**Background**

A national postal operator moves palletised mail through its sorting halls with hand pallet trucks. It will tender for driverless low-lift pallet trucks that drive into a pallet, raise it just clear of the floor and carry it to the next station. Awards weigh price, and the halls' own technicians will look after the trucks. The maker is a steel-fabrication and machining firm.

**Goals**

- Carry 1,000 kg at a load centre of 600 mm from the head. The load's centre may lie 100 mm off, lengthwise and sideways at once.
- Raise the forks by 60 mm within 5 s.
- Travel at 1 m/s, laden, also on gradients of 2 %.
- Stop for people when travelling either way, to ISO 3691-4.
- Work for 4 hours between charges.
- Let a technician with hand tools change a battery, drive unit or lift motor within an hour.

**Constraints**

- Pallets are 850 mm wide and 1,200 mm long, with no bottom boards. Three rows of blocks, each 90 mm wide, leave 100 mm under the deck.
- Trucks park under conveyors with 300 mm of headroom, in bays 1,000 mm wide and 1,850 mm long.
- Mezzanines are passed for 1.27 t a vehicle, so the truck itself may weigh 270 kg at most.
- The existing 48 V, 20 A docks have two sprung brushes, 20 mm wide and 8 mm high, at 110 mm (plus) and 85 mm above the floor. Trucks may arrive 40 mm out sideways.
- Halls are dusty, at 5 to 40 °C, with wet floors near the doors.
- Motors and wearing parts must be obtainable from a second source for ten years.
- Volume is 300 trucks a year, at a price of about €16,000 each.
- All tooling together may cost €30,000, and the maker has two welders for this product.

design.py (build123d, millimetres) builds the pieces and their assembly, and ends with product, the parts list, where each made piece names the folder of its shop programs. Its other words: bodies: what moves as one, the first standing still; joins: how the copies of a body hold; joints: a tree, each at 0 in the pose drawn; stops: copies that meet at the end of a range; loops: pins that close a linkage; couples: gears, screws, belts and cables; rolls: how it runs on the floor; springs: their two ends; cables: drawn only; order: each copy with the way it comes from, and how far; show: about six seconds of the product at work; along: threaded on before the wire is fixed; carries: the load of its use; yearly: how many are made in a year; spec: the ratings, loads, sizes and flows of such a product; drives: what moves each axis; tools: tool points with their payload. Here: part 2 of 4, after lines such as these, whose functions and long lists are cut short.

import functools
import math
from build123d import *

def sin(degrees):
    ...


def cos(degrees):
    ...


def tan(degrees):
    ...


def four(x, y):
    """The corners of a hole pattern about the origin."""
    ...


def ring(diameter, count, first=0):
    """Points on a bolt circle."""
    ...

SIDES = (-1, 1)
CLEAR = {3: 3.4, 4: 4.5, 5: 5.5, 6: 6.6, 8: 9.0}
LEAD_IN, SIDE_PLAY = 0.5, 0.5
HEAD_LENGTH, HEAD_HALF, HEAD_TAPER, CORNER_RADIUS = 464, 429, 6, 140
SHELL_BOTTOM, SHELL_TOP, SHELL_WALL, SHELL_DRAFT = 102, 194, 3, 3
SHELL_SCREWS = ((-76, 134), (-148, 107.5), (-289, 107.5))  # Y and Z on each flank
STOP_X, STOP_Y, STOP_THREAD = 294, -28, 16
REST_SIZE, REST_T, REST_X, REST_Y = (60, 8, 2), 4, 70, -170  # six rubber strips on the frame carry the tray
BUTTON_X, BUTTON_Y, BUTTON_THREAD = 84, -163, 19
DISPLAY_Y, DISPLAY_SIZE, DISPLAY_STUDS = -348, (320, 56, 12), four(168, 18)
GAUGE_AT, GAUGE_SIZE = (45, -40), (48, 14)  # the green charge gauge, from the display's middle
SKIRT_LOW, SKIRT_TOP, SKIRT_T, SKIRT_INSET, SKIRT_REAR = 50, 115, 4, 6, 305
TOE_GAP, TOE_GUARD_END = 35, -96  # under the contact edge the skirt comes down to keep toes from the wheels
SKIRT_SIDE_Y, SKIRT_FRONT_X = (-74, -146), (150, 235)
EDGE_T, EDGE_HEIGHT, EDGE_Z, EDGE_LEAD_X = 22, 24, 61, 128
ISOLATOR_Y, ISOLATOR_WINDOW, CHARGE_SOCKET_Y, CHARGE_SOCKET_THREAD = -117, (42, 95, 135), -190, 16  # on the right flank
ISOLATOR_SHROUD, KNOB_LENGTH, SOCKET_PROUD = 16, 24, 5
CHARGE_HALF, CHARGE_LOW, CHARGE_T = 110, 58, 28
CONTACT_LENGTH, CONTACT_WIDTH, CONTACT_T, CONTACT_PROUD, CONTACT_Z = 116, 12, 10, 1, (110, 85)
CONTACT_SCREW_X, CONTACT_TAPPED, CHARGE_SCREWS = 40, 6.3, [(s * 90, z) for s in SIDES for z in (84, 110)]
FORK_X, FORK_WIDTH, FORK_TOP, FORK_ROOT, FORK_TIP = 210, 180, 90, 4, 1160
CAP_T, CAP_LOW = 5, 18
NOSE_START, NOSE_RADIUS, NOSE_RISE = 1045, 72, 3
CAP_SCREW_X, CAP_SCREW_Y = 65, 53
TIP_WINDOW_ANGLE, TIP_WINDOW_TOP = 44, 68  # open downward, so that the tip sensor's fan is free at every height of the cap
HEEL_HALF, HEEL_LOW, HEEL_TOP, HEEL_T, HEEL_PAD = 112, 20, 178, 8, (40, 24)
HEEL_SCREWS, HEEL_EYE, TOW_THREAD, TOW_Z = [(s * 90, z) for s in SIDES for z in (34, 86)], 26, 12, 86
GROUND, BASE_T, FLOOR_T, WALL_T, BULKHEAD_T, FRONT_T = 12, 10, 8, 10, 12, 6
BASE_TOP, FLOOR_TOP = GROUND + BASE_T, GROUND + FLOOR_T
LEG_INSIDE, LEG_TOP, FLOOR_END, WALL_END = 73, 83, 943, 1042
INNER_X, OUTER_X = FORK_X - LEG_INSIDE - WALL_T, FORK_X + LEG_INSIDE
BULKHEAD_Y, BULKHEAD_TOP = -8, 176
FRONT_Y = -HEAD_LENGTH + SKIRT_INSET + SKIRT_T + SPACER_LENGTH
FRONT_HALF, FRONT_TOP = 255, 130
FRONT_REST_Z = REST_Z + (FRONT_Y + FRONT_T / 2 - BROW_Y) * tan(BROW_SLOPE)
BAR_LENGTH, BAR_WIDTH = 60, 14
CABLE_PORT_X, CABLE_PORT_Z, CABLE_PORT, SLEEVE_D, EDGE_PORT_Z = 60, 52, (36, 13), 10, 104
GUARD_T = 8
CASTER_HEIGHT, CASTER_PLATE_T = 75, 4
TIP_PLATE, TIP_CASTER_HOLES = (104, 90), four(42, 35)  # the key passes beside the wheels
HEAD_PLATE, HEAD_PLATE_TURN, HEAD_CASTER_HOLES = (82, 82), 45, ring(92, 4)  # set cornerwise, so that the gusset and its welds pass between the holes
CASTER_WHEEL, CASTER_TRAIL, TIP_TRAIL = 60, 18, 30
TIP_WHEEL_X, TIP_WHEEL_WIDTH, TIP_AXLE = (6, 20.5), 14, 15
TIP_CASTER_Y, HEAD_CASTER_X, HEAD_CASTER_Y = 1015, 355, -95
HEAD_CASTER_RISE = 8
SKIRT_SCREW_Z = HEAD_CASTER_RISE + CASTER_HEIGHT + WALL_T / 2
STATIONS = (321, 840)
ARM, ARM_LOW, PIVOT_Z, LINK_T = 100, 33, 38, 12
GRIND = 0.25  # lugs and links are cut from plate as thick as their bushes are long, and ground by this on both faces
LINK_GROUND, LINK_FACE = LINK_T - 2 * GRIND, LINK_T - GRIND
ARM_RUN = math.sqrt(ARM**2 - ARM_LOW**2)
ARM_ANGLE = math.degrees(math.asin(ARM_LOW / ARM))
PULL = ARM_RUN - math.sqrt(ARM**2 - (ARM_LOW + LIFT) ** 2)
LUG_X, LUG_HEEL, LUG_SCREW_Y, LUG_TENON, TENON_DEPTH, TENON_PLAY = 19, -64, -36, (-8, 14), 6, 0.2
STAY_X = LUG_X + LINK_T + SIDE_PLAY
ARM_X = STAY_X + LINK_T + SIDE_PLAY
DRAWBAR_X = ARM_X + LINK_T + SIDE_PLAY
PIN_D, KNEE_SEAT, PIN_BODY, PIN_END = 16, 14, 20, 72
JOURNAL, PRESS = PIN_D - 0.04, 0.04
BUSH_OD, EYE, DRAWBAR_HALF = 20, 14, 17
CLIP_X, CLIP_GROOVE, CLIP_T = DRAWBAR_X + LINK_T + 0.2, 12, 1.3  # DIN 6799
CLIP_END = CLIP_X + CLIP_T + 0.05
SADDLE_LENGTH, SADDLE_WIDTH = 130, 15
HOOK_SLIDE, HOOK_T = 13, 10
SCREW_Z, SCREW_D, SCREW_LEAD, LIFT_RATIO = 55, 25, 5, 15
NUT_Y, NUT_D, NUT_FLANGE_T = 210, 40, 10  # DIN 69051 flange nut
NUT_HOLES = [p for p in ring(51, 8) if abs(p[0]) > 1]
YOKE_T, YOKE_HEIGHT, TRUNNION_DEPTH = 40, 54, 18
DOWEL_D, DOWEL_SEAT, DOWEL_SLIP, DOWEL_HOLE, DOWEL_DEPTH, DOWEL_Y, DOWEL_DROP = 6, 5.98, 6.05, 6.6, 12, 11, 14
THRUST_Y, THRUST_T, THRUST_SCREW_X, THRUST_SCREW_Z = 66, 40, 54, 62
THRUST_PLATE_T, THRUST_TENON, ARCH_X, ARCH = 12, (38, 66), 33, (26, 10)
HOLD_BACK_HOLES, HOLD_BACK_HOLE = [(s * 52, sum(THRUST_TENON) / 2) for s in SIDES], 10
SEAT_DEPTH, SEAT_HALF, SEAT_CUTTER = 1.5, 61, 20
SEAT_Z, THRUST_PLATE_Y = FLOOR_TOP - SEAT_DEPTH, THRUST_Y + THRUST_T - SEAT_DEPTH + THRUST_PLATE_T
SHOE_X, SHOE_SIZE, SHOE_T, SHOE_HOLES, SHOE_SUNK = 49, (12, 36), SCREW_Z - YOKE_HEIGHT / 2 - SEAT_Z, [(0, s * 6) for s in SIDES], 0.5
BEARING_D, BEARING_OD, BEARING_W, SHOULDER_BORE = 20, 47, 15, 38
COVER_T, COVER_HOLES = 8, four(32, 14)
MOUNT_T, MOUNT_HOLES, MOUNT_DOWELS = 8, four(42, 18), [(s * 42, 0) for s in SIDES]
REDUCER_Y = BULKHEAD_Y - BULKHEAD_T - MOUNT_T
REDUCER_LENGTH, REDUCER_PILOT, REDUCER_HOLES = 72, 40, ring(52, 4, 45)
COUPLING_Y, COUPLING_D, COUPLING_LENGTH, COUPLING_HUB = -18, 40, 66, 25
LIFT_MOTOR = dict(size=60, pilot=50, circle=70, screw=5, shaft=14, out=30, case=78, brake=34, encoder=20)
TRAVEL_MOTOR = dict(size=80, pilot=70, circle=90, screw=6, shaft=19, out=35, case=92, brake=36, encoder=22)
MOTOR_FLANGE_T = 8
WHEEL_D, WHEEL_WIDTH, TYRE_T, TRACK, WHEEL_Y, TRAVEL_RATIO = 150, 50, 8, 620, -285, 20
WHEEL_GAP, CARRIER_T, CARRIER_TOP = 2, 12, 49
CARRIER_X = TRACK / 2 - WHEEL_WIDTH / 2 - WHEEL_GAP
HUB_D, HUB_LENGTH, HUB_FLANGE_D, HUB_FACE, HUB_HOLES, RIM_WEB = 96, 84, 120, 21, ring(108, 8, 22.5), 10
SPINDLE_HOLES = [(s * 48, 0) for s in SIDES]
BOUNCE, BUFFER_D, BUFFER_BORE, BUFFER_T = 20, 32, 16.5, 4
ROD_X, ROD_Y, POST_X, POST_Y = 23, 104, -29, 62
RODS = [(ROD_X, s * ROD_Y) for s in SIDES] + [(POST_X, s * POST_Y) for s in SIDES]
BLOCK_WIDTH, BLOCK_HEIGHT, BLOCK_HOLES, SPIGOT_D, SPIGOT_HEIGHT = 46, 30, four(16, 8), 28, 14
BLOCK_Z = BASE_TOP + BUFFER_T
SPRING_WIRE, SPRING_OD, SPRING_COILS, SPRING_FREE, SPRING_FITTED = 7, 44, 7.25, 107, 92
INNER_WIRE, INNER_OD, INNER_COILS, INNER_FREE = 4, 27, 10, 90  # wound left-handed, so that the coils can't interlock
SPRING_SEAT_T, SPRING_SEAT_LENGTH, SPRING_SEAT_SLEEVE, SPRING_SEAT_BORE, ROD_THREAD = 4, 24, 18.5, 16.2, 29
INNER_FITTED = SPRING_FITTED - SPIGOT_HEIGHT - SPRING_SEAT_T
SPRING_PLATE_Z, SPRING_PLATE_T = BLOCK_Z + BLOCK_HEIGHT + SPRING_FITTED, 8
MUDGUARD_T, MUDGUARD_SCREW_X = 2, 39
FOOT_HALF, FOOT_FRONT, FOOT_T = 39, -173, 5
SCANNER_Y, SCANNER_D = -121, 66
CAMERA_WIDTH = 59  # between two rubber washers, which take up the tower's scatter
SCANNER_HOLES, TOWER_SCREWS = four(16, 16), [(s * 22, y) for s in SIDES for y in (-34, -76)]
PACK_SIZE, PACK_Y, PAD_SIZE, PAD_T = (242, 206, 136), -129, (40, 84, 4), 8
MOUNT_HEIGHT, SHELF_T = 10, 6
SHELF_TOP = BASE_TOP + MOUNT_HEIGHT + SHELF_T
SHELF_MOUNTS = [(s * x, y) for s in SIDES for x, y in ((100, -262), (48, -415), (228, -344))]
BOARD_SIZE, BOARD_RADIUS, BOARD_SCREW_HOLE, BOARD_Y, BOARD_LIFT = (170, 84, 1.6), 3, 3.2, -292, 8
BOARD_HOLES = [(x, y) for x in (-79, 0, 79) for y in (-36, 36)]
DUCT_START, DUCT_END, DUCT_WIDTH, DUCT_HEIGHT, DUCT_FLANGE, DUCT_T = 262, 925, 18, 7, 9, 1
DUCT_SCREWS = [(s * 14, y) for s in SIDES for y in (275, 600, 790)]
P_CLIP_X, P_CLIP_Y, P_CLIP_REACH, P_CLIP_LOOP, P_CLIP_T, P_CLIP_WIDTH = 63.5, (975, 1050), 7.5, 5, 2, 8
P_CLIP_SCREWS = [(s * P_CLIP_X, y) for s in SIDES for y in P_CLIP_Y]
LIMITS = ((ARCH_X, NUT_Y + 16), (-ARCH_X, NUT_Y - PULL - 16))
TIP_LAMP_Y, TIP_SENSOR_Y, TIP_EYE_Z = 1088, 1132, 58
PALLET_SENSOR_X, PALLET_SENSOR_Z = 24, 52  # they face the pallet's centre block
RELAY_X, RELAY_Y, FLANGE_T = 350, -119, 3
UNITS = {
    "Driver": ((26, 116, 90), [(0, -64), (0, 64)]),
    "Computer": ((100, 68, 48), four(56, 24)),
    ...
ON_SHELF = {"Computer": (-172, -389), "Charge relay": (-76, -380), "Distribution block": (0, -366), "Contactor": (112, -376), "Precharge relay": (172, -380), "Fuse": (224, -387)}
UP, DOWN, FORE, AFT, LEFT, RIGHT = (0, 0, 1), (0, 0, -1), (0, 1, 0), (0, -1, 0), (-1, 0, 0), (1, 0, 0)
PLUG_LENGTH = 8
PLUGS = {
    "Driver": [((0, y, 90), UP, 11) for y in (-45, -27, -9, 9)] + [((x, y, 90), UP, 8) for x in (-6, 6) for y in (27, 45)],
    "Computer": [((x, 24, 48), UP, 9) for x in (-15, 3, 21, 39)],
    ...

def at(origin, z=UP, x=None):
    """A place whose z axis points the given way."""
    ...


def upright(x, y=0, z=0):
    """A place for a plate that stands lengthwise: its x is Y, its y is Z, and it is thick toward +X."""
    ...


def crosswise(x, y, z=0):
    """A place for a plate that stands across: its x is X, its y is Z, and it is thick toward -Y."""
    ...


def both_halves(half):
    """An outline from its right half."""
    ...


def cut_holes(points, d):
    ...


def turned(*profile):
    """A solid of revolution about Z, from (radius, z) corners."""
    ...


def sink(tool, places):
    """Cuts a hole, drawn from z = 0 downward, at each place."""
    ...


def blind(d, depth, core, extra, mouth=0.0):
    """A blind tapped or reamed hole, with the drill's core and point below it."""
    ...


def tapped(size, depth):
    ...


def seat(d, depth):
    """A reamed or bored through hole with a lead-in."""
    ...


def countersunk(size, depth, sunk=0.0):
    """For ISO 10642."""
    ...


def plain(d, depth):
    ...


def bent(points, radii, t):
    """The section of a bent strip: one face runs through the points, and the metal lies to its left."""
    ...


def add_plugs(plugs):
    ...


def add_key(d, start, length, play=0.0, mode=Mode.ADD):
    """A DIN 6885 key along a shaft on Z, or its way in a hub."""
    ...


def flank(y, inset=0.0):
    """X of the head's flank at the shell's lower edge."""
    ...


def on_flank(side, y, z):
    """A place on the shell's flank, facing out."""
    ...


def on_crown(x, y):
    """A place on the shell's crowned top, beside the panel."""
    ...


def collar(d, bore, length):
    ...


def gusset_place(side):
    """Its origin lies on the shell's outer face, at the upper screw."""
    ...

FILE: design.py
def make_front_wall():
    with BuildPart() as p:
        with BuildSketch():
            Polygon(*both_halves([(FRONT_HALF, BASE_TOP), (FRONT_HALF, SKIRT_SCREW_Z + 14), (FRONT_HALF - 30, FRONT_TOP),
                                  (REST_X + REST_SIZE[0] + 20, FRONT_TOP), (REST_X + REST_SIZE[0] / 2 + 2, FRONT_REST_Z)]), align=None)
            with Locations((0, sum(CONTACT_Z) / 2)):
                RectangleRounded(2 * CONTACT_SCREW_X + 36, 48, 8, mode=Mode.SUBTRACT)
            cut_holes(CHARGE_SCREWS, CLEAR[5])
            cut_holes([(s * x, SKIRT_SCREW_Z) for s in SIDES for x in SKIRT_FRONT_X], 5)
            with Locations(*[(s * EDGE_LEAD_X, EDGE_PORT_Z) for s in SIDES]):
                SlotOverall(*CABLE_PORT, rotation=90, mode=Mode.SUBTRACT)
        extrude(amount=FRONT_T)
    return p.part


# ---- Fork caps


def make_fork_cap():
    half = FORK_WIDTH / 2
    with BuildPart() as p:
        section = bent([(half, CAP_LOW), (half, FORK_TOP), (-half, FORK_TOP), (-half, CAP_LOW)], 2 * CAP_T, CAP_T)
        extrude(section.moved(crosswise(0, NOSE_START)), NOSE_START - FORK_ROOT, dir=AFT)
        sink(countersunk(6, CAP_T), [Pos(x, STATIONS[0] + y, FORK_TOP) for x, y in four(CAP_SCREW_X, CAP_SCREW_Y)])
    return p.part


NOSE_CENTRE = FORK_TIP - NOSE_RADIUS
NOSE_TAPER = math.degrees(math.acos(NOSE_RADIUS / math.hypot(FORK_WIDTH / 2, NOSE_CENTRE - NOSE_START)) - math.atan2(NOSE_CENTRE - NOSE_START, FORK_WIDTH / 2))


def nose_line(short=0.0):
    """Corners of the nose in plan: two tapers, which one arc joins."""
    x, y = FORK_WIDTH / 2 - short * sin(NOSE_TAPER), NOSE_START + short * cos(NOSE_TAPER)
    return [(x, y), (0, NOSE_CENTRE + NOSE_RADIUS / sin(NOSE_TAPER)), (-x, y)]


def make_nose_plate():
    with BuildPart() as p:
        with BuildSketch() as s:
            Polygon(*nose_line(), align=None)
            fillet(s.vertices().sort_by(Axis.Y)[-1], NOSE_RADIUS)
        extrude(amount=CAP_T)
    return p.part


def make_nose_band():
    """Rolled round under the nose plate; its lower edge climbs toward the tip."""
    with BuildPart() as p:
        section = bent(nose_line(CAP_T * tan(NOSE_TAPER)), NOSE_RADIUS, CAP_T)
        extrude(section.moved(Pos(0, 0, CAP_LOW)), FORK_TOP - CAP_T - CAP_LOW, dir=UP)
        split(bisect_by=Plane(Location((0, NOSE_START, CAP_LOW + 0.1), (NOSE_RISE, 0, 0))))
        with BuildSketch():  # the tip sensor's window
            Polygon((0, NOSE_CENTRE), *[(s * FORK_WIDTH * tan(TIP_WINDOW_ANGLE / 2), NOSE_CENTRE + FORK_WIDTH) for s in (1, -1)], align=None)
        extrude(amount=TIP_WINDOW_TOP, mode=Mode.SUBTRACT)
    return p.part


def make_cap_hook():
    """Reaches under the front arms' upper pin."""
    top, jaw, throat = EYE, -PIN_BODY / 2 - 1, PIN_BODY / 2 + 2.5
    with BuildPart() as p:
        with BuildSketch() as s:
            Polygon((throat, top), (throat, jaw), (-2, jaw), (-2, jaw - 7.5), (22, jaw - 7.5), (22, 0), (45, top - 4), (45, top), align=None)
            fillet(s.vertices().group_by(Axis.Y)[:2], 1.5)
        extrude(amount=HOOK_T)
    return p.part


# ---- Lift linkage


def make_pivot_lug():
    """Comes in on its pin with the lift. Its tenon takes the stay's thrust into the leg's floor, along a line that stays within its foot."""
    foot, (rear, front) = FLOOR_TOP - PIVOT_Z, LUG_TENON
    with BuildPart() as p:
        with BuildSketch(Plane.XY.offset(GRIND)) as s:
            with BuildLine():
                crown = CenterArc((0, 0), EYE, 10, 100)
                Polyline(crown @ 1, (LUG_HEEL, foot + 12), (LUG_HEEL, foot), (rear, foot), (rear, foot - TENON_DEPTH), (front, foot - TENON_DEPTH), (front, foot), (19, foot), crown @ 0)
            make_face()
            chamfer(s.vertices().group_by(Axis.Y)[0], 1)
        extrude(amount=LINK_GROUND)
        sink(seat(PIN_D, LINK_GROUND), [Pos(0, 0, LINK_FACE)])
        sink(tapped(6, 14), [at((LUG_SCREW_Y, foot, LINK_T / 2), AFT)])
    return p.part


def make_lift_arm():
    eye, waist = EYE - 1, EYE + 3
    lean = math.degrees(math.asin((waist - eye) / (ARM / 2)))
    with BuildPart() as p:
        with BuildSketch(Plane.XY.offset(GRIND)) as s:
            with BuildLine():
                ends = [CenterArc((k * ARM / 2, 0), eye, 90 - k * 90 - 90 + lean, 180 - 2 * lean) for k in SIDES]
                Polyline(ends[1] @ 1, (0, waist / cos(lean)), ends[0] @ 0)
                Polyline(ends[0] @ 1, (0, -waist / cos(lean)), ends[1] @ 0)
            make_face()
            fillet([v for v in s.vertices() if abs(v.X) < 1], waist)
        extrude(amount=LINK_GROUND)
        sink(seat(PIN_D, LINK_GROUND), [Pos(k * ARM / 2, 0, LINK_FACE) for k in SIDES])
        sink(seat(KNEE_SEAT, LINK_GROUND), [Pos(0, 0, LINK_FACE)])
    return p.part


def make_stay_link():
    with BuildPart() as p:
        with BuildSketch(Plane.XY.offset(GRIND)):
            with Locations((ARM / 4, 0)):
                SlotCenterToCenter(ARM / 2, 2 * EYE)
        extrude(amount=LINK_GROUND)
        sink(seat(BUSH_OD, LINK_GROUND), [Pos(x, 0, LINK_FACE) for x in (0, ARM / 2)])
    return p.part


def make_drawbar():
    """Its slots run on the pivot pins' rollers, and their ends are the lift's stops."""
    low, high, end = PIVOT_Z - DRAWBAR_HALF, PIVOT_Z + DRAWBAR_HALF, STATIONS[1] + ARM_RUN
    with BuildPart() as p:
        with BuildSketch(Plane.XY.offset(GRIND)):
            with BuildLine():
                root = CenterArc((NUT_Y, SCREW_Z), DRAWBAR_HALF, 60, 180)
                tip = CenterArc((end, PIVOT_Z), DRAWBAR_HALF, -90, 180)
                FilletPolyline(root @ 1, ((root @ 1).X + ((root @ 1).Y - low) / tan(30), low), tip @ 0, radius=30)
                FilletPolyline(tip @ 1, ((root @ 0).X + ((root @ 0).Y - high) / tan(30), high), root @ 0, radius=30)
            make_face()
            with Locations(*[(y + PULL / 2, PIVOT_Z) for y in STATIONS]):
                SlotCenterToCenter(PULL - 0.2, BUSH_OD + 0.3, mode=Mode.SUBTRACT)
        extrude(amount=LINK_GROUND)
        sink(seat(BUSH_OD, LINK_GROUND), [Pos(y + ARM_RUN, PIVOT_Z, LINK_FACE) for y in STATIONS])
        sink(seat(PIN_D, LINK_GROUND), [Pos(NUT_Y, SCREW_Z, LINK_FACE)])
        sink(seat(DOWEL_HOLE, LINK_GROUND), [Pos(NUT_Y + DOWEL_Y, SCREW_Z - DOWEL_DROP, LINK_FACE)])
    return p.part


def clip_end():
    """A journal's end, with the groove for its clip."""
    r, groove = JOURNAL / 2, CLIP_GROOVE / 2
    return [(r, CLIP_X), (groove, CLIP_X), (groove, CLIP_END), (r, CLIP_END), (r, PIN_END - LEAD_IN), (r - LEAD_IN, PIN_END)]


def double_ended(half):
    """A pin from the profile of one half."""
    with BuildPart() as p:
        add(turned((0, -half[-1][1]), *[(r, -z) for r, z in reversed(half)], *half, (0, half[-1][1])))
    return p.part


def pin_body(shoulder):
    return [(PIN_BODY / 2, shoulder - LEAD_IN), (PIN_BODY / 2 - LEAD_IN, shoulder)]


def make_arm_pin():
    tight, shoulder = (PIN_D + PRESS) / 2, ARM_X + GRIND
    return double_ended([*pin_body(shoulder), (tight, shoulder), (tight, ARM_X + LINK_T - LEAD_IN), (JOURNAL / 2, ARM_X + LINK_T), *clip_end()])


def make_knee_pin():
    tight, shoulder, step, end = (KNEE_SEAT + PRESS) / 2, STAY_X - SIDE_PLAY / 2, ARM_X + GRIND, ARM_X + LINK_T - LEAD_IN
    return double_ended([*pin_body(shoulder), (JOURNAL / 2, shoulder), (JOURNAL / 2, step), (tight, step), (tight, end - LEAD_IN), (tight - LEAD_IN, end)])


def make_pivot_pin():
    """Lug, stay, spacer and roller stack up against its shoulders on the bench."""
    return double_ended([*pin_body(LUG_X), (JOURNAL / 2, LUG_X), *clip_end()])


YOKE_HALF = DRAWBAR_X


def make_trunnion():
    tight, foot = (PIN_D + PRESS) / 2, YOKE_HALF - TRUNNION_DEPTH
    with BuildPart() as p:
        add(turned((0, foot), (tight - 1, foot), (tight, foot + 1), (tight, YOKE_HALF - LEAD_IN), (JOURNAL / 2, YOKE_HALF), *clip_end(), (0, PIN_END)))
    return p.part


def make_cap_roller():
    return collar(2 * EYE, PIN_D, LINK_T)


def make_saddle():
    """Carries the cap on the rear arms' upper pin."""
    with BuildPart() as p:
        with BuildSketch() as s:
            Polygon(*both_halves([(22, -EYE), (SADDLE_LENGTH / 2, 0), (SADDLE_LENGTH / 2, EYE)]), align=None)
            fillet(s.vertices().group_by(Axis.Y)[:2], 4)
        extrude(amount=SADDLE_WIDTH)
        sink(seat(BUSH_OD, SADDLE_WIDTH), [at((0, 0, 0), DOWN)])
        sink(tapped(6, 13), [at((s * CAP_SCREW_Y, EYE, CAP_SCREW_X - DRAWBAR_X), FORE) for s in SIDES])
    return p.part


def make_nut_yoke():
    """The ball nut's carrier, which runs on two shoes. The drawbars rock freely on its trunnions; slack dowels keep it upright while the lift is lowered in."""
    with BuildPart() as p:
        with BuildSketch():
            RectangleRounded(2 * YOKE_HALF, YOKE_HEIGHT, 1.5)
        extrude(amount=YOKE_T)
        sink(seat(NUT_D, YOKE_T), [Pos(0, 0, YOKE_T)])
        sink(tapped(6, 17), [Pos(x, y, YOKE_T) for x, y in NUT_HOLES])
        sink(blind(PIN_D, TRUNNION_DEPTH, PIN_D - 0.3, 0, LEAD_IN), [at((s * YOKE_HALF, 0, YOKE_T / 2), (s, 0, 0)) for s in SIDES])
        sink(blind(DOWEL_SEAT, DOWEL_DEPTH, DOWEL_D - 0.3, 0, LEAD_IN), [at((s * YOKE_HALF, -DOWEL_DROP, YOKE_T / 2 + DOWEL_Y), (s, 0, 0)) for s in SIDES])
        sink(tapped(3, 8), [at((s * SHOE_X, -YOKE_HEIGHT / 2, YOKE_T / 2 + y), AFT) for s in SIDES for _, y in SHOE_HOLES])
    return p.part


def make_yoke_shoe():
    """Its screws' heads lie under its sliding face."""
    with BuildPart() as p:
        with BuildSketch():
            RectangleRounded(*SHOE_SIZE, 3)
        extrude(amount=SHOE_T)
        sink(countersunk(3, SHOE_T, SHOE_SUNK), [Pos(x, y, SHOE_T) for x, y in SHOE_HOLES])
    return p.part


THRUST_TOP, THRUST_LEDGE = LEG_TOP - SCREW_Z, THRUST_SCREW_Z - SCREW_Z


def make_thrust_block():
    half, foot = SEAT_HALF, SEAT_Z - SCREW_Z
    with BuildPart() as p:
        with BuildSketch() as s:
            # Its lower corners lead it onto its seat, and the two arches pass the cables
            Polygon(*both_halves([(half - 1, foot), (half, foot + 1), (half, THRUST_LEDGE), (THRUST_SCREW_X - 12, THRUST_LEDGE), (THRUST_SCREW_X - 15, THRUST_TOP)]), align=None)
            fillet([v for v in s.vertices() if abs(v.X) < THRUST_SCREW_X], 8.5)
            with Locations(*[(side * ARCH_X, foot) for side in SIDES]):
                RectangleRounded(ARCH[0], 2 * (ARCH[1] + SEAT_DEPTH), 8.5, mode=Mode.SUBTRACT)
            Circle(SHOULDER_BORE / 2, mode=Mode.SUBTRACT)
        extrude(amount=THRUST_T)
        sink(seat(BEARING_OD, 2 * BEARING_W), [Pos(0, 0, THRUST_T)])
        sink(tapped(6, 13), [Pos(x, y, THRUST_T) for x, y in COVER_HOLES])
        sink(tapped(8, 11.5), [at((x, z - SCREW_Z, 0), DOWN) for x, z in HOLD_BACK_HOLES])
        sink(plain(CLEAR[6], THRUST_LEDGE - foot), [at((s * THRUST_SCREW_X, THRUST_LEDGE, THRUST_T / 2), FORE) for s in SIDES])
    return p.part


def make_bearing_cover():
    with BuildPart() as p:
        with BuildSketch():
            RectangleRounded(82, 50, 9)
            Circle(SHOULDER_BORE / 2, mode=Mode.SUBTRACT)
            cut_holes(COVER_HOLES, CLEAR[6])
        extrude(amount=COVER_T)
    return p.part


def make_motor_mount():
    with BuildPart() as p:
        with BuildSketch():
            RectangleRounded(102, 54, 8)
            cut_holes(MOUNT_HOLES, CLEAR[6])
        extrude(amount=MOUNT_T)
        sink(seat(REDUCER_PILOT, MOUNT_T), [Pos(0, 0, MOUNT_T)])
        sink(countersunk(5, MOUNT_T), [at((x, y, 0), DOWN) for x, y in REDUCER_HOLES])
        sink(seat(DOWEL_SEAT, MOUNT_T), [at((x, y, 0), DOWN) for x, y in MOUNT_DOWELS])
    return p.part


def make_cable_duct():
    half, rise = DUCT_WIDTH / 2, DUCT_HEIGHT - DUCT_T
    flange = half + DUCT_FLANGE
    with BuildPart() as p:
        section = bent([(-flange, 0), (-half, 0), (rise - half, rise), (half - rise, rise), (half, 0), (flange, 0)], [2 * DUCT_T, DUCT_T, DUCT_T, 2 * DUCT_T], DUCT_T)
        extrude(section.moved(crosswise(0, DUCT_END)), DUCT_END - DUCT_START, dir=AFT)
        sink(plain(CLEAR[3], DUCT_T), [Pos(x, y, DUCT_T) for x, y in DUCT_SCREWS])
    return p.part


# ---- Travel drive


BLOCK_MIDDLE = BLOCK_Z + BLOCK_HEIGHT / 2 - WHEEL_D / 2


def make_wheel_carrier():
    end, low, high = ROD_Y + BLOCK_WIDTH / 2, BLOCK_MIDDLE - BLOCK_HEIGHT / 2, BLOCK_MIDDLE + BLOCK_HEIGHT / 2
    with BuildPart() as p:
        with BuildSketch() as s:
            Polygon(*both_halves([(end, low), (end, high), (60, CARRIER_TOP)]), align=None)
            fillet(s.vertices(), 8)
            cut_holes(ring(TRAVEL_MOTOR["circle"], 4, 45) + SPINDLE_HOLES, CLEAR[6])
            cut_holes([(side * ROD_Y + x, BLOCK_MIDDLE + y) for side in SIDES for x, y in BLOCK_HOLES], 6)
        extrude(amount=CARRIER_T)
        sink(seat(TRAVEL_MOTOR["pilot"], CARRIER_T), [Pos(0, 0, CARRIER_T)])
    return p.part


def make_guide_block():
    """Its spigot centres the outer spring, carries the inner one, and holds the upper bush."""
    top = BLOCK_HEIGHT + SPIGOT_HEIGHT
    with BuildPart() as p:
        with BuildSketch() as s:
            Rectangle(2 * ROD_X, BLOCK_WIDTH)
            chamfer(s.vertices(), 1)
        extrude(amount=BLOCK_HEIGHT)
        Cylinder(SPIGOT_D / 2, top, align=ON_FLOOR)
        chamfer(p.edges().group_by(Axis.Z)[-1], LEAD_IN)
        sink(seat(BUSH_OD, top), [Pos(0, 0, top), at((0, 0, 0), DOWN)])
        sink(plain(CLEAR[6], 2 * ROD_X), [at((ROD_X, y, BLOCK_HEIGHT / 2 + z), RIGHT) for y, z in BLOCK_HOLES])
        sink(plain(CLEAR[4], BLOCK_WIDTH), [at((MUDGUARD_SCREW_X - ROD_X, BLOCK_WIDTH / 2, BLOCK_HEIGHT / 2), FORE)])
    return p.part


def make_mudguard():
    """A hood over the tyre, between the guide blocks; it keeps spray and swarf from the electrics, and the leads from the tread."""
    r, low = ROD_Y - BLOCK_WIDTH / 2, BLOCK_MIDDLE - 12
    with BuildPart() as p:
        with BuildSketch():
            for radius, mode in ((r, Mode.ADD), (r - MUDGUARD_T, Mode.SUBTRACT)):
                with Locations((0, low)):
                    SlotCenterToCenter(-2 * low, 2 * radius, rotation=90, mode=mode)
            split(bisect_by=Plane((0, low, 0), z_dir=FORE))
        extrude(amount=WHEEL_WIDTH)
        sink(plain(4, MUDGUARD_T), [at((side * r, BLOCK_MIDDLE, MUDGUARD_SCREW_X - WHEEL_GAP), (side, 0, 0)) for side in SIDES])
    return p.part


ROD_LENGTH = SPRING_PLATE_Z - BASE_TOP


def make_guide_rod():
    r = PIN_D / 2
    with BuildPart() as p:
        add(turned((0, 0), (r - 1, 0), (r, 1), (r, ROD_LENGTH - 1), (r - 1, ROD_LENGTH), (0, ROD_LENGTH)))
        sink(tapped(8, ROD_THREAD), [Pos(0, 0, ROD_LENGTH), at((0, 0, 0), DOWN)])
    return p.part


def coil(wire, outer, length):
    with BuildPart() as p:
        with BuildSketch():
            Circle(outer / 2)
            Circle(outer / 2 - wire, mode=Mode.SUBTRACT)
        extrude(amount=length)
    return p.part


def make_spring():
    return coil(SPRING_WIRE, SPRING_OD, SPRING_FITTED)


def make_inner_spring():
    return coil(INNER_WIRE, INNER_OD, INNER_FITTED)


def make_spring_seat():
    """Centres the upper ends of both springs on their rod; the inner one holds it against the plate."""
    r, sleeve, bore, end = SPIGOT_D / 2, SPRING_SEAT_SLEEVE / 2, SPRING_SEAT_BORE / 2, SPRING_SEAT_LENGTH
    with BuildPart() as p:
        add(turned((bore, 0), (r, 0), (r, SPRING_SEAT_T - LEAD_IN), (r - LEAD_IN, SPRING_SEAT_T), (sleeve, SPRING_SEAT_T), (sleeve, end), (bore + LEAD_IN, end), (bore, end - LEAD_IN)))
    return p.part


def make_spring_plate():
    r = SPRING_OD / 2
    half = [(POST_X - 16, POST_Y + 14), (ROD_X - 16, ROD_Y + r), (ROD_X + r, ROD_Y + r), (ROD_X + r, ROD_Y - r), (-WHEEL_GAP, ROD_Y - 30)]
    with BuildPart() as p:
        with BuildSketch() as s:
            Polygon(*half[::-1], *[(x, -y) for x, y in half], align=None)
            fillet(s.vertices(), 12)
        extrude(amount=SPRING_PLATE_T)
        sink(countersunk(8, SPRING_PLATE_T), [Pos(x, y, SPRING_PLATE_T) for x, y in RODS])
    return p.part


def make_buffer():
    with BuildPart() as p:
        with BuildSketch():
            Circle(BUFFER_D / 2)
            Circle(BUFFER_BORE / 2, mode=Mode.SUBTRACT)
        extrude(amount=BUFFER_T)
    return p.part


RIM_D = WHEEL_D - 2 * TYRE_T


def make_wheel_rim():
    r, recess, bore, web = RIM_D / 2, HUB_FLANGE_D / 2 + 1, HUB_D / 2, HUB_FACE - WHEEL_GAP
    with BuildPart() as p:
        add(turned((recess, 0), (r, 0), (r, WHEEL_WIDTH), (recess, WHEEL_WIDTH), (recess, web + RIM_WEB), (bore, web + RIM_WEB), (bore, web + LEAD_IN), (bore + LEAD_IN, web), (recess, web)))
        sink(plain(CLEAR[5], RIM_WEB), [Pos(x, y, web + RIM_WEB) for x, y in HUB_HOLES])
    return p.part

def make_tyre():
    """Polyurethane of 93 Shore A, moulded onto the rim; the tread is crowned from its middle."""
    r, inner, edge = WHEEL_D / 2, RIM_D / 2, WHEEL_WIDTH / 2 * tan(1)
    with BuildPart() as p:
        with BuildSketch(Plane.XZ) as s:
            Polygon((inner, 0), (r - edge, 0), (r, WHEEL_WIDTH / 2), (r - edge, WHEEL_WIDTH), (inner, WHEEL_WIDTH), align=None)
            fillet(s.vertices().group_by(Axis.X)[1], 3)
        revolve(axis=Axis.Z)
    return p.part


# ---- Electrics that are made


def make_electronics_shelf():
    with BuildPart() as p:
        with BuildSketch() as s:
            Polygon(*both_halves([(238, -424), (238, -334), (110, -334), (110, -250)]), align=None)
            fillet(s.vertices(), 6)
            cut_holes(SHELF_MOUNTS, CLEAR[4])
            cut_holes([(x + u, y + v) for name, (x, y) in ON_SHELF.items() for u, v in UNITS[name][1]], 4)
            cut_holes([(x, BOARD_Y + y) for x, y in BOARD_HOLES], 3)
        extrude(amount=SHELF_T)
    return p.part


def make_control_board():
    with BuildPart() as p:
        with BuildSketch():
            RectangleRounded(*BOARD_SIZE[:2], BOARD_RADIUS)
            cut_holes(BOARD_HOLES, BOARD_SCREW_HOLE)
        extrude(amount=BOARD_SIZE[2])
    return p.part



ON_FLOOR = (Align.CENTER, Align.CENTER, Align.MIN)
HANGING = (Align.CENTER, Align.CENTER, Align.MAX)


def sleeve(outside, inside, start, end):
    return turned((inside / 2, start), (outside / 2, start), (outside / 2, end), (inside / 2, end))


@functools.cache
def screw(standard, size, length):
    r, tip = size / 2, min(0.12 * size, 0.6)
    shank = [(0, -length), (r - tip, -length), (r, tip - length)]
    if standard == "ISO4762":
        head = {3: 5.5, 4: 7, 5: 8.5, 6: 10, 8: 13}[size] / 2
        top, profile = size, [(r, 0), (head, 0), (head, 0.9 * size), (head - 0.08 * size, size)]
    elif standard == "ISO7380":
        head, top = 0.95 * size, 0.55 * size
        profile = [(r, 0), (head, 0), (head, 0.15 * top), (0.9 * head, 0.4 * top), (0.4 * head, top)]
    else:
        top, profile = 0, [(r, -0.62 * size), (1.12 * size, 0)]
    with BuildPart() as p:
        add(turned(*shank, *profile, (0, top)))
        with BuildSketch(Plane.XY.offset(top)):
            RegularPolygon((0.4 if standard == "ISO4762" else 0.3) * size, 6, major_radius=False)
        extrude(amount=-0.35 * size, mode=Mode.SUBTRACT)
    return p.part


def nut(size, across, height):
    with BuildPart() as p:
        with BuildSketch():
            RegularPolygon(across / 2, 6, major_radius=False)
            Circle(size / 2, mode=Mode.SUBTRACT)
        extrude(amount=height)
    return p.part


def clip():
    with BuildPart() as p:
        with BuildSketch():
            Circle(11.5)
            Circle(CLIP_GROOVE / 2, mode=Mode.SUBTRACT)
            Rectangle(12, 0.87 * CLIP_GROOVE, align=(Align.MIN, Align.CENTER), mode=Mode.SUBTRACT)
        extrude(amount=CLIP_T)
    return p.part


def dowel(length):
    r = DOWEL_D / 2
    return turned((0, 0), (r - 0.6, 0), (r, 0.6), (r, length - 0.6), (r - 0.6, length), (0, length))


def bush():
    r, bore = (BUSH_OD + PRESS) / 2, (PIN_D + 0.04) / 2
    return turned((bore, 0), (r - LEAD_IN, 0), (r, LEAD_IN), (r, LINK_T - LEAD_IN), (r - LEAD_IN, LINK_T), (bore, LINK_T))


def motor_plugs(m):
    """Power, brake and encoder; a travel motor's encoder has a second plug, for the safety relay."""
    middles = (m["case"] - 16, m["case"] + m["brake"] / 2, m["case"] + m["brake"] + m["encoder"] / 2)
    plugs = [((0, m["size"] / 2 - low, -z), FORE, width) for z, low, width in zip(middles, (0, 0, 3), (14, 9, 10))]
    return plugs + [((14, *plugs[2][0][1:]), FORE, 8)] * (m is TRAVEL_MOTOR)


def motor_section(m, shrink=0):
    """The motor's square, fluted at the corners for its screws."""
    half = m["size"] / 2
    with BuildSketch() as s:
        Rectangle(2 * (half - shrink), 2 * (half - shrink))
        cut_holes(four(half, half), 2 * (half * math.sqrt(2) - m["circle"] / 2 + m["screw"]))
        Circle(m["shaft"] / 2 + 0.05, mode=Mode.SUBTRACT)
    return s.sketch


def motor_case(m):
    with BuildPart() as p:
        with BuildSketch():
            RectangleRounded(m["size"], m["size"], 4)
            cut_holes(ring(m["circle"], 4, 45), CLEAR[m["screw"]])
        extrude(amount=-MOTOR_FLANGE_T)
        extrude(motor_section(m), m["case"], dir=DOWN)
        Cylinder(m["pilot"] / 2 - 0.02, 3, align=ON_FLOOR)
        add_plugs(motor_plugs(m)[:1])
        Cylinder(m["shaft"] / 2 + 0.05, 20, mode=Mode.SUBTRACT)
        add(sleeve(m["size"] / 2 + 1, 0, 11.9 - m["case"], -15.9), mode=Mode.SUBTRACT)
    return p.part


def motor_rotor(m):
    with BuildPart() as p:
        r, tail = m["shaft"] / 2, -m["case"] - m["brake"] - m["encoder"] / 2
        add(turned((0, tail), (r, tail), (r, m["out"] - 1), (r - 1, m["out"]), (0, m["out"])))
        add(sleeve(m["size"] / 2, 0, 12 - m["case"], -16))
        add_key(m["shaft"], m["out"] - 22, 19)
    return p.part


def motor_brake(m):
    with BuildPart() as p:
        extrude(motor_section(m).moved(Pos(0, 0, -m["case"])), m["brake"], dir=DOWN)
        add_plugs(motor_plugs(m)[1:2])
    return p.part


def motor_encoder(m):
    start = -m["case"] - m["brake"]
    with BuildPart() as p:
        extrude(motor_section(m, 3).moved(Pos(0, 0, start)), m["encoder"], dir=DOWN)
        add(sleeve(m["shaft"] + 2, 0, start - m["encoder"], start - m["encoder"] + 4))
        add_plugs(motor_plugs(m)[2:])
    return p.part


def reducer_input(m, start, end):
    """A reducer's keyed clamping sleeve and sun pinion; z = 0 is the motor's flange."""
    with BuildPart() as p:
        add(sleeve(m["shaft"] + 11, 0, start, m["out"] + 4))
        add(sleeve(12, 0, m["out"], end))
        add(sleeve(m["shaft"], 0, start, m["out"] + 1), mode=Mode.SUBTRACT)
        add_key(m["shaft"], start, m["out"] - start, 0.05, Mode.SUBTRACT)
    return p.part


def hub_spindle():
    m = TRAVEL_MOTOR
    with BuildPart() as p:
        pilot = m["pilot"] / 2 - 0.02
        add(turned((13, -5), (pilot, -5), (pilot, 0), (54, 0), (54, 12), (35, 12), (35, 22), (41, 22), (41, 34), (35, 34), (35, HUB_LENGTH - 7), (6.05, HUB_LENGTH - 7), (6.05, 27.1), (15.05, 27.1), (15.05, -2.05), (13, -2.05)))
        sink(plain(6, 12), [Pos(x, y, 12) for x, y in ring(m["circle"], 4, 45) + SPINDLE_HOLES])
    return p.part


def hub_output():
    with BuildPart() as p:
        r, flange = HUB_D / 2 - 0.02, HUB_FLANGE_D / 2
        add(turned((0, HUB_LENGTH - 6), (35.05, HUB_LENGTH - 6), (35.05, 34.05), (41.05, 34.05), (41.05, 21.95), (35.05, 21.95), (35.05, 13), (flange, 13), (flange, HUB_FACE), (r, HUB_FACE), (r, HUB_LENGTH - 1), (r - 1, HUB_LENGTH), (0, HUB_LENGTH)))
        sink(plain(5, 8), [Pos(x, y, HUB_FACE) for x, y in HUB_HOLES])
    return p.part


def lift_reducer():
    m = LIFT_MOTOR
    with BuildPart() as p:
        Cylinder(m["size"] / 2, REDUCER_LENGTH, align=HANGING)
        Cylinder(REDUCER_PILOT / 2 - 0.02, 3, align=ON_FLOOR)
        with BuildSketch(Plane.XY.offset(-REDUCER_LENGTH)):
            RectangleRounded(m["size"], m["size"], 4)
            cut_holes(ring(m["circle"], 4, 45), m["screw"])
        extrude(amount=16)
        back = -REDUCER_LENGTH
        add(turned((0, 3), (7.05, 3), (7.05, -7.95), (16.05, -7.95), (16.05, -30.05), (6.05, -30.05), (6.05, back + 34.1), (12.55, back + 34.1), (12.55, back + 5.95), (10.5, back + 5.95), (10.5, back + 4), (25, back + 4), (25, back), (0, back)), mode=Mode.SUBTRACT)
        sink(plain(5, 11), [Pos(x, y, 0) for x, y in REDUCER_HOLES])
    return p.part


def lift_reducer_output():
    with BuildPart() as p:
        add(turned((0, -30), (16, -30), (16, -8), (7, -8), (7, 34), (6, 35), (0, 35)))
        add_key(14, 12, 20)
    return p.part


def coupling():
    with BuildPart() as p:
        Cylinder(COUPLING_D / 2, COUPLING_LENGTH, align=ON_FLOOR)
        add(sleeve(COUPLING_D + 2, COUPLING_D - 3, COUPLING_HUB, COUPLING_LENGTH - COUPLING_HUB), mode=Mode.SUBTRACT)
        for start in (0, COUPLING_LENGTH - COUPLING_HUB - 1):
            add(sleeve(14, 0, start, start + COUPLING_HUB + 1), mode=Mode.SUBTRACT)
            add_key(14, start, COUPLING_HUB + 1, 0.05, Mode.SUBTRACT)
    return p.part


SCREW_START, LOCKNUT_T = COUPLING_Y + COUPLING_LENGTH - COUPLING_HUB, 11


def ball_screw():
    seat_r, shoulder, end = BEARING_D / 2, THRUST_Y + 2 * BEARING_W, NUT_Y + YOKE_T / 2 + NUT_FLANGE_T + 10
    with BuildPart() as p:
        add(turned((0, SCREW_START), (6, SCREW_START), (7, SCREW_START + 1), (7, THRUST_Y - 15), (seat_r, THRUST_Y - 15), (seat_r, shoulder), (SCREW_D / 2, shoulder), (SCREW_D / 2, end - 1), (SCREW_D / 2 - 1, end), (0, end)))
        add_key(14, SCREW_START + 3, 20)
    return p.part


def ball_nut():
    with BuildPart() as p:
        with BuildSketch():
            Circle(31)
            Rectangle(62, 48, mode=Mode.INTERSECT)
            cut_holes(NUT_HOLES, CLEAR[6])
        extrude(amount=NUT_FLANGE_T)
        Cylinder(NUT_D / 2 - 0.02, 41, align=HANGING)
        Cylinder(SCREW_D / 2 + 0.03, 100, mode=Mode.SUBTRACT)
    return p.part


def bearing_ring(inner):
    """The two rings meet at the balls' pitch circle."""
    if inner:
        return turned((BEARING_D / 2, 0), (15, 0), (15, 4), (17.5, 4), (17.5, BEARING_W - 4), (15, BEARING_W - 4), (15, BEARING_W), (BEARING_D / 2, BEARING_W))
    r = BEARING_OD / 2
    return turned((15.04, 0.3), (18, 0.3), (18, 0), (r, 0), (r, BEARING_W), (18, BEARING_W), (18, BEARING_W - 0.3), (15.04, BEARING_W - 0.3), (15.04, BEARING_W - 3.97), (17.53, BEARING_W - 3.97), (17.53, 3.97), (15.04, 3.97))


def locknut():
    with BuildPart() as p:
        add(sleeve(29.5, BEARING_D, 0, LOCKNUT_T))
        with PolarLocations(14.75, 4):
            Box(4, 4, 2 * LOCKNUT_T - 6, mode=Mode.SUBTRACT)
    return p.part


def caster_plate(size, holes, turn=0):
    under = CASTER_HEIGHT - CASTER_PLATE_T
    with BuildPart() as p:
        with BuildSketch(Plane.XY.offset(under)):
            RectangleRounded(*size, 9, rotation=turn)
            cut_holes(holes, CLEAR[8])
        extrude(amount=CASTER_PLATE_T)
        add(turned((0, 62), (26, 62), (26, 65), (20, 65), (20, under), (0, under)))
    return p.part


def caster_swivel(trail):
    r = CASTER_WHEEL / 2
    with BuildPart() as p:
        add(turned((0, 60.6), (38, 60.6), (38, 69.97), (20.03, 69.97), (20.03, 65.03), (26.03, 65.03), (26.03, 61.97), (0, 61.97)))
        with BuildSketch(Plane.YZ):
            Polygon((-26, 61), (trail - 10, r - 10), (trail + 14, r), (32, 61), align=None)
            with Locations((trail, r)):
                Circle(14)
                Circle(6.03, mode=Mode.SUBTRACT)
        extrude(amount=5.8, both=True)
    return p.part


def caster_wheels():
    """A screw's head passes between the two."""
    r = CASTER_WHEEL / 2
    half = [(6, 6), (12, 6), (12, 7.5), (r - 2, 7.5), (r, 9.5), (r, 26), (r - 2, 28), (r - 9, 28), (r - 10, 26), (6, 26), (6, 28)]
    return double_ended(half)


def tip_caster_swivel():
    """Its axle is fast in it, and each wheel turns by itself behind a collar."""
    r, (inner, outer), hub = TIP_AXLE / 2, TIP_WHEEL_X, TIP_WHEEL_WIDTH - 1.95
    axle = [(r, inner + hub), (10, inner + hub), (10, outer - 0.05), (r, outer - 0.05), (r, outer + hub), (10, outer + hub), (10, outer + TIP_WHEEL_WIDTH)]
    with BuildPart() as p:
        add(caster_swivel(TIP_TRAIL))
        add(double_ended(axle).moved(upright(0, TIP_TRAIL, CASTER_WHEEL / 2)))
    return p.part


def tip_caster_wheel():
    r, bore, w = CASTER_WHEEL / 2, TIP_AXLE / 2 + 0.03, TIP_WHEEL_WIDTH
    return turned((bore, 0), (r - 0.5, 0), (r, 0.5), (r, w - 0.5), (r - 0.5, w), (11, w), (11, w - 2), (bore, w - 2))


def unit(name):
    """An electric unit on two ears, with its plugs."""
    (x, y, z), holes = UNITS[name]
    with BuildPart() as p:
        with BuildSketch():
            RectangleRounded(max(x, 2 * abs(holes[0][0]) + 11), max(y, 2 * abs(holes[0][1]) + 11), 3)
            cut_holes(holes, CLEAR[4])
        extrude(amount=FLANGE_T)
        with BuildSketch():
            Circle(x / 2) if name == "Contactor" else RectangleRounded(x, y, 2)
        extrude(amount=z)
        if name in ("Computer", "Converter", "Brake chopper"):
            with Locations((0, -8 if name == "Computer" else 9, z)), GridLocations(8, 0, x // 8 - 1, 1):
                Box(4, y - 26, 16, mode=Mode.SUBTRACT)  # cooling fins
        if name == "Computer":
            add(sleeve(9, 0, z, z + 46).moved(Pos(-40, 24, 0)))  # radio aerial
        if name == "Driver":
            with Locations((x / 2, 0, z / 2 + 4)), GridLocations(0, 10, 1, 10):
                Box(10, 5, z - 24, mode=Mode.SUBTRACT)  # heat sink
        if name == "Isolator":
            with Locations(crosswise(0, -y / 2, z / 2)):
                Box(x, z, ISOLATOR_SHROUD, align=ON_FLOOR)
                Box(x - 3, z - 3, ISOLATOR_SHROUD, align=ON_FLOOR, mode=Mode.SUBTRACT)
                Cylinder(11, 6, align=ON_FLOOR)
                Box(7, 30, KNOB_LENGTH, align=ON_FLOOR)  # knob
        if name == "Tip sensor":
            with Locations(crosswise(0, -y / 2, CASTER_HEIGHT - TIP_EYE_Z)):
                Box(16, 10, 2, align=ON_FLOOR)  # lens
        add_plugs(PLUGS[name])
    return p.part


def pack():
    x, y, z = PACK_SIZE
    with BuildPart() as p:
        with BuildSketch():
            RectangleRounded(x, y, 8)
        extrude(amount=z)
        chamfer(p.edges().group_by(Axis.Z)[0], 4)
        with Locations(*[(s * 40, -66, z) for s in SIDES]):
            Box(20, 56, 24, mode=Mode.SUBTRACT)  # grips
        add_plugs(PLUGS["Pack"])
    return p.part


def limit_switch():
    with BuildPart() as p:
        Box(10, 28, 7, align=ON_FLOOR)
        sink(countersunk(3, 7), [Pos(0, y, 7) for y in (-9, 9)])
        add_plugs(PLUGS["Limit switch"])
    return p.part


def scanner_base():
    r = SCANNER_D / 2
    with BuildPart() as p:
        add(turned((0, 0), (r, 0), (r, 9), (r - 8, 9), (r - 8, 34), (r - 3, 34), (r - 3, 50), (r - 7, 54), (0, 54)))
        sink(plain(4, 7), [at((x, y, 0), DOWN) for x, y in SCANNER_HOLES])
        add(sleeve(22, 0, 0, PLUG_LENGTH), mode=Mode.SUBTRACT)
        add_plugs(PLUGS["Scanner"])
    return p.part


def scanner_window():
    r = SCANNER_D / 2
    return turned((r - 8, 9), (r - 1, 9), (r - 3.5, 34), (r - 8, 34))


def camera():
    half = CAMERA_WIDTH / 2
    with BuildPart() as p:
        Box(CAMERA_WIDTH, 30, 24)
        for side in SIDES:
            add(sleeve(14, 0, 0, 24).moved(at((side * 12, 0, 0), FORE)))  # lenses
        sink(plain(4, 8), [at((s * half, 0, 0), (s, 0, 0)) for s in SIDES])
        add_plugs(PLUGS["Camera"])
    return p.part


def display():
    x, y, z = DISPLAY_SIZE
    with BuildPart() as p:
        with BuildSketch():
            Rectangle(x + 30, y)
            cut_holes(DISPLAY_STUDS, CLEAR[3])
        extrude(amount=-2)
        Box(x, y, z, align=HANGING)
        with Locations(GAUGE_AT):
            Box(GAUGE_SIZE[0] + 6, GAUGE_SIZE[1] + 12, z / 2, align=HANGING)
        add_plugs(PLUGS["Display"])
    return p.part


def stop_button():
    r = STOP_THREAD / 2
    with BuildPart() as p:
        add(turned((0, -24), (r - 0.7, -24), (r - 0.7, -13), (r, -13), (r, 0), (12, 0), (12, 3), (9, 4), (9, 7), (0, 7)))
        add_plugs(PLUGS["Stop button"])
    return p.part


def stop_cap():
    with BuildPart() as p:
        with Locations((0, 0, 7)):
            Cylinder(13, 13, align=ON_FLOOR)
        fillet(p.edges().group_by(Axis.Z)[-1], 4)
    return p.part


def push_button():
    r = BUTTON_THREAD / 2
    with BuildPart() as p:
        add(turned((0, -16), (r, -16), (r, 0), (13, 0), (13, 1), (10.5, 3), (8.5, 3), (8.5, 2), (7.5, 2), (7, 4), (0, 4.5)))
        with Locations((0, 3.5, -16)):
            Box(12, 5, 8, align=HANGING)
        add_plugs(PLUGS["Push button"])
    return p.part


def corner_lamp():
    with BuildPart() as p:
        Box(50, 8, 4, align=HANGING)
        add_plugs(PLUGS["Corner lamp"])
    return p.part


def contact_edge():
    """A hollow D profile, which switches after 3 of travel and gives 13 more."""
    r, front = EDGE_HEIGHT / 2, -HEAD_LENGTH + SKIRT_INSET
    end, corner = (flank(TOE_GUARD_END, SKIRT_INSET), TOE_GUARD_END), (flank(front, SKIRT_INSET), front)
    with BuildPart() as p:
        with BuildLine() as path:
            FilletPolyline(*both_halves([end, corner]), radius=CORNER_RADIUS - SKIRT_INSET)
        with BuildSketch(Plane((*end, 0), x_dir=(cos(HEAD_TAPER), -sin(HEAD_TAPER), 0), z_dir=(-sin(HEAD_TAPER), -cos(HEAD_TAPER), 0))):
            SlotOverall(2 * EDGE_T, 2 * r)
            split(bisect_by=Plane.YZ)
        sweep(path=path.line)
        add_plugs(PLUGS["Contact edge"])
    return p.part


def charging_socket():
    r = CHARGE_SOCKET_THREAD / 2
    with BuildPart() as p:
        add(turned((0, -18), (r - 0.7, -18), (r - 0.7, -12), (r, -12), (r, 0), (11, 0), (11, 2), (10, 2), (10, SOCKET_PROUD - 1), (9, SOCKET_PROUD), (0, SOCKET_PROUD)))
        add_plugs(PLUGS["Charging socket"])
    return p.part


def cable_lug():
    with BuildPart() as p:
        with BuildSketch():
            with Locations((-5.5, 0)):
                SlotCenterToCenter(11, 11)
            Circle(CLEAR[4] / 2, mode=Mode.SUBTRACT)
        extrude(amount=1)
        add_plugs(PLUGS["Cable lug"])
    return p.part


def slot_grommet():
    length, width = CABLE_PORT
    with BuildPart() as p:
        for grow, depth in ((3, 1.5), (0.1, -BULKHEAD_T)):
            with BuildSketch():
                SlotOverall(length + grow, width + grow, rotation=90)
                SlotOverall(length - 3, width - 3, rotation=90, mode=Mode.SUBTRACT)
            extrude(amount=depth)
    return p.part


def p_clip():
    """Its origin lies under its screw; the lead runs along Y."""
    with BuildPart() as p:
        with BuildSketch(Plane.XZ):
            with Locations((-P_CLIP_REACH, 0)):
                Rectangle(P_CLIP_REACH + P_CLIP_WIDTH / 2, P_CLIP_T, align=(Align.MIN, Align.MIN))
            with Locations((-P_CLIP_REACH, P_CLIP_LOOP / 2)):
                Circle(P_CLIP_LOOP / 2)
                Circle((P_CLIP_LOOP - P_CLIP_T) / 2, mode=Mode.SUBTRACT)
        extrude(amount=P_CLIP_WIDTH / 2, both=True)
        sink(plain(CLEAR[3], P_CLIP_T), [Pos(0, 0, P_CLIP_T)])
    return p.part


def rubber_mount():
    return turned((0, -8), (2, -8), (2, 0), (7.5, 0), (7.5, MOUNT_HEIGHT), (2, MOUNT_HEIGHT), (2, MOUNT_HEIGHT - 5), (0, MOUNT_HEIGHT - 5))


def board_spacer():
    with BuildPart() as p:
        add(nut(3, 5.5, BOARD_LIFT))
        add(sleeve(3, 0, -6, 2))
    return p.part


# ---- Where each copy stands; left-hand copies come first


def legs(*places):
    return [Pos(side * FORK_X, 0, 0) * place for side in SIDES for place in places]


def drives(*places):
    """The left drive is the right one, turned round."""
    return [Location((side * CARRIER_X, WHEEL_Y, 0), (0, 0, 90 - 90 * side)) * place for side in SIDES for place in places]


def holes_of(places, holes, z=0.0):
    return [place * Pos(x, y, z) for place in places for x, y in holes]


def pair(x, y, z, turn=0.0):
    """Two places at x and -x, both facing outward."""
    return [at((side * x, y, z), (side, 0, 0), (0, cos(turn), sin(turn))) for side in SIDES]


def on_screw(y):
    """A place on the ball screw's axis, facing the tips."""
    return at((0, y, SCREW_Z), FORE, LEFT)


def on_axle(x):
    return upright(x, 0, WHEEL_D / 2)


def flipped(place, t=0.0):
    return place * Location((0, 0, t), (180, 0, 0))


PIVOTS = [(y, PIVOT_Z) for y in STATIONS]
HEELS = [(y + ARM_RUN, PIVOT_Z) for y in STATIONS]
KNEES = [(y + ARM_RUN / 2, PIVOT_Z + ARM_LOW / 2) for y in STATIONS]
TOPS = [(y, PIVOT_Z + ARM_LOW) for y in STATIONS]
CASTERS = [(side * x, y, z) for x, y, z in ((FORK_X, TIP_CASTER_Y, 0), (HEAD_CASTER_X, HEAD_CASTER_Y, HEAD_CASTER_RISE)) for side in SIDES]
INSIDE_Y = BULKHEAD_Y - BULKHEAD_T
FOOT_Z = SHELL_TOP - FOOT_T

stays = legs(*[place for y, z in PIVOTS for place in pair(STAY_X, y, z, ARM_ANGLE)])
lift_motors, travel_motors = legs(on_screw(REDUCER_Y - REDUCER_LENGTH)), drives(on_axle(-CARRIER_T))
thrust_blocks, motor_mounts = legs(crosswise(0, THRUST_Y + THRUST_T, SCREW_Z)), legs(crosswise(0, INSIDE_Y, SCREW_Z))
bearings = legs(on_screw(THRUST_Y), on_screw(THRUST_Y + BEARING_W))
casters = [Pos(*spot) for spot in CASTERS]
shoes = legs(*[flipped(Pos(side * SHOE_X, NUT_Y, SEAT_Z), SHOE_T) for side in SIDES])
shell_screws = [on_flank(side, y, z) for side in SIDES for y, z in SHELL_SCREWS]
heel_screws = [at((x, BULKHEAD_Y, z), FORE, LEFT) for x, z in HEEL_SCREWS]
stop_buttons = [on_crown(side * STOP_X, STOP_Y) for side in SIDES]
push_buttons = [Pos(side * BUTTON_X, BUTTON_Y, SHELL_TOP) for side in SIDES]
contacts = [crosswise(0, FRONT_Y - CHARGE_T + CONTACT_T - CONTACT_PROUD, z) for z in CONTACT_Z]
contact_screws = [at((side * CONTACT_SCREW_X, FRONT_Y, z), FORE, (side, 0, 0)) for z in CONTACT_Z for side in SIDES]
limit_switches = legs(*[Pos(x, y, FLOOR_TOP) for x, y in LIMITS])
p_clips = legs(*[at((x, y, CASTER_HEIGHT), DOWN, RIGHT if x > 0 else LEFT) for x, y in P_CLIP_SCREWS])
board = Pos(0, BOARD_Y, SHELF_TOP + BOARD_LIFT)

PLACES = {
    "Base plate": [Pos(0, 0, GROUND)],
    "Leg floor": legs(Pos(0, 0, GROUND)),
    "Inner leg plate": [upright(-INNER_X - WALL_T), upright(INNER_X)],
    "Outer leg plate": [upright(-OUTER_X - WALL_T), upright(OUTER_X)],
    "Bulkhead": [crosswise(0, BULKHEAD_Y)],
    "Pivot lug": legs(*[upright(x, y, z) for y, z in PIVOTS for x in (-LUG_X - LINK_T, LUG_X)]),
    "Lug screw": legs(*[flipped(Pos(side * (LUG_X + LINK_T / 2), y + LUG_SCREW_Y, GROUND)) for y in STATIONS for side in SIDES]),
    "Thrust plate": legs(crosswise(0, THRUST_PLATE_Y)),
    "Heel pad": heel_screws,
    "Heel plate": [at((0, BULKHEAD_Y + WALL_T, 0), FORE, LEFT)],
    "Heel screw": [place * Pos(0, 0, WALL_T + HEEL_T) for place in heel_screws],
    "Stop bar": [Location((x - BAR_LENGTH / 2, PACK_Y - PACK_SIZE[1] / 2 - 0.5, BASE_TOP), (0, 0, -90)) for x in (-60, 60)],
    "Root guard": legs(crosswise(0, BULKHEAD_Y + GUARD_T, LEG_TOP + 1)),
    "Tip bridge": legs(Pos(0, 0, CASTER_HEIGHT)),
    "Caster bridge": [Location((0, 0, SKIRT_SCREW_Z), (0, 90 - 90 * side, 0)) for side in SIDES],
    "Gusset": [gusset_place(side) for side in SIDES],
    "Front wall": [crosswise(0, FRONT_Y + FRONT_T)],
    "Tip caster plate": casters[:2],
    "Tip caster swivel": casters[:2],
    "Tip caster wheel": [place * wheel for place in casters[:2] for x in TIP_WHEEL_X for wheel in pair(x, TIP_TRAIL, CASTER_WHEEL / 2)],
    "Caster plate": casters[2:],
    "Caster swivel": casters[2:],
    "Caster wheels": [place * upright(0, CASTER_TRAIL, CASTER_WHEEL / 2) for place in casters[2:]],
    "Caster screw": [flipped(place, CASTER_HEIGHT - CASTER_PLATE_T) for place in holes_of(casters[:2], TIP_CASTER_HOLES) + holes_of(casters[2:], HEAD_CASTER_HOLES)],
    "Slot grommet": legs(*[crosswise(side * CABLE_PORT_X, INSIDE_Y, CABLE_PORT_Z) for side in SIDES]) + [crosswise(side * EDGE_LEAD_X, FRONT_Y, EDGE_PORT_Z) for side in SIDES],
    "Cable sleeve": pair(INNER_X, BULKHEAD_Y + SLEEVE_D / 2, PALLET_SENSOR_Z),
    "Cable duct": legs(Pos(0, 0, FLOOR_TOP)),
    "Duct screw": holes_of(legs(Pos(0, 0, FLOOR_TOP)), DUCT_SCREWS, DUCT_T),
    "Cable clip": p_clips,
    "Cable clip screw": [place * Pos(0, 0, P_CLIP_T) for place in p_clips],
    "Limit switch": limit_switches,
    "Switch screw": holes_of(limit_switches, [(0, -9), (0, 9)], 7),
    "Lift arm": legs(*[flipped(place, LINK_T) for y, z in KNEES for place in pair(ARM_X, y, z, -ARM_ANGLE)]),
    "Stay link": stays,
    "Stay bush": holes_of(stays, [(0, 0), (ARM / 2, 0)]),
    "Arm pin": legs(*[upright(0, *spot) for both in zip(HEELS, TOPS) for spot in both]),
    "Knee pin": legs(*[upright(0, *spot) for spot in KNEES]),
    "Pivot pin": legs(*[upright(0, *spot) for spot in PIVOTS]),
    "Spacer bush": legs(*[place for spot in PIVOTS for place in pair(ARM_X, *spot)]),
    "Guide roller": legs(*[place for spot in PIVOTS for place in pair(DRAWBAR_X, *spot)]),
    "Pivot clip": legs(*[place for spot in PIVOTS for place in pair(CLIP_X, *spot)]),
    "Arm clip": legs(*[place for spot in (*HEELS, TOPS[1]) for place in pair(CLIP_X, *spot, -90)]),
    "Cap roller": legs(*pair(DRAWBAR_X, *TOPS[1])),
    "Drawbar": legs(upright(-DRAWBAR_X - LINK_T), upright(DRAWBAR_X)),
    "Drawbar bush": legs(*[place for spot in HEELS for place in pair(DRAWBAR_X, *spot)]),
    "Nut yoke": legs(on_screw(NUT_Y - YOKE_T / 2)),
    "Yoke shoe": shoes,
    "Shoe screw": holes_of(shoes, SHOE_HOLES, SHOE_T - SHOE_SUNK),
    "Trunnion": legs(*pair(0, NUT_Y, SCREW_Z)),
    "Yoke dowel": legs(*pair(YOKE_HALF - DOWEL_DEPTH, NUT_Y + DOWEL_Y, SCREW_Z - DOWEL_DROP)),
    "Trunnion clip": legs(*pair(CLIP_X, NUT_Y, SCREW_Z, -90)),
    "Ball nut": legs(on_screw(NUT_Y + YOKE_T / 2)),
    "Nut screw": holes_of(legs(on_screw(NUT_Y + YOKE_T / 2)), NUT_HOLES, NUT_FLANGE_T),
    "Ball screw": legs(on_screw(0)),
    "Thrust block": thrust_blocks,
    "Thrust screw": legs(*[Pos(side * THRUST_SCREW_X, THRUST_Y + THRUST_T / 2, THRUST_SCREW_Z) for side in SIDES]),
    "Hold-back screw": legs(*[at((x, THRUST_PLATE_Y, z), FORE) for x, z in HOLD_BACK_HOLES]),
    "Bearing inner ring": bearings,
    "Bearing outer ring": bearings,
    "Bearing cover": [place * Pos(0, 0, THRUST_T) for place in thrust_blocks],
    "Cover screw": holes_of(thrust_blocks, COVER_HOLES, THRUST_T + COVER_T),
    "Locknut": legs(on_screw(THRUST_Y - LOCKNUT_T)),
    "Coupling": legs(on_screw(COUPLING_Y)),
    "Motor mount": motor_mounts,
    "Mount screw": holes_of(motor_mounts, MOUNT_HOLES, MOUNT_T),
    "Mount dowel": holes_of(motor_mounts, MOUNT_DOWELS, -MOUNT_T),
    "Lift reducer": legs(on_screw(REDUCER_Y)),
    "Lift reducer output": legs(on_screw(REDUCER_Y)),
    "Lift reducer input": lift_motors,
    "Reducer screw": holes_of(legs(on_screw(REDUCER_Y)), REDUCER_HOLES, MOUNT_T),
    **{f"Lift {part}": lift_motors for part in ("motor", "rotor", "brake", "encoder")},
    "Lift motor screw": [flipped(place) for place in holes_of(lift_motors, ring(LIFT_MOTOR["circle"], 4, 45), -MOTOR_FLANGE_T)],
    "Saddle": legs(at((-DRAWBAR_X, *TOPS[0]), LEFT, AFT), upright(DRAWBAR_X, *TOPS[0])),
    "Saddle bush": legs(*pair(DRAWBAR_X, *TOPS[0])),
    "Fork cap": legs(Pos()),
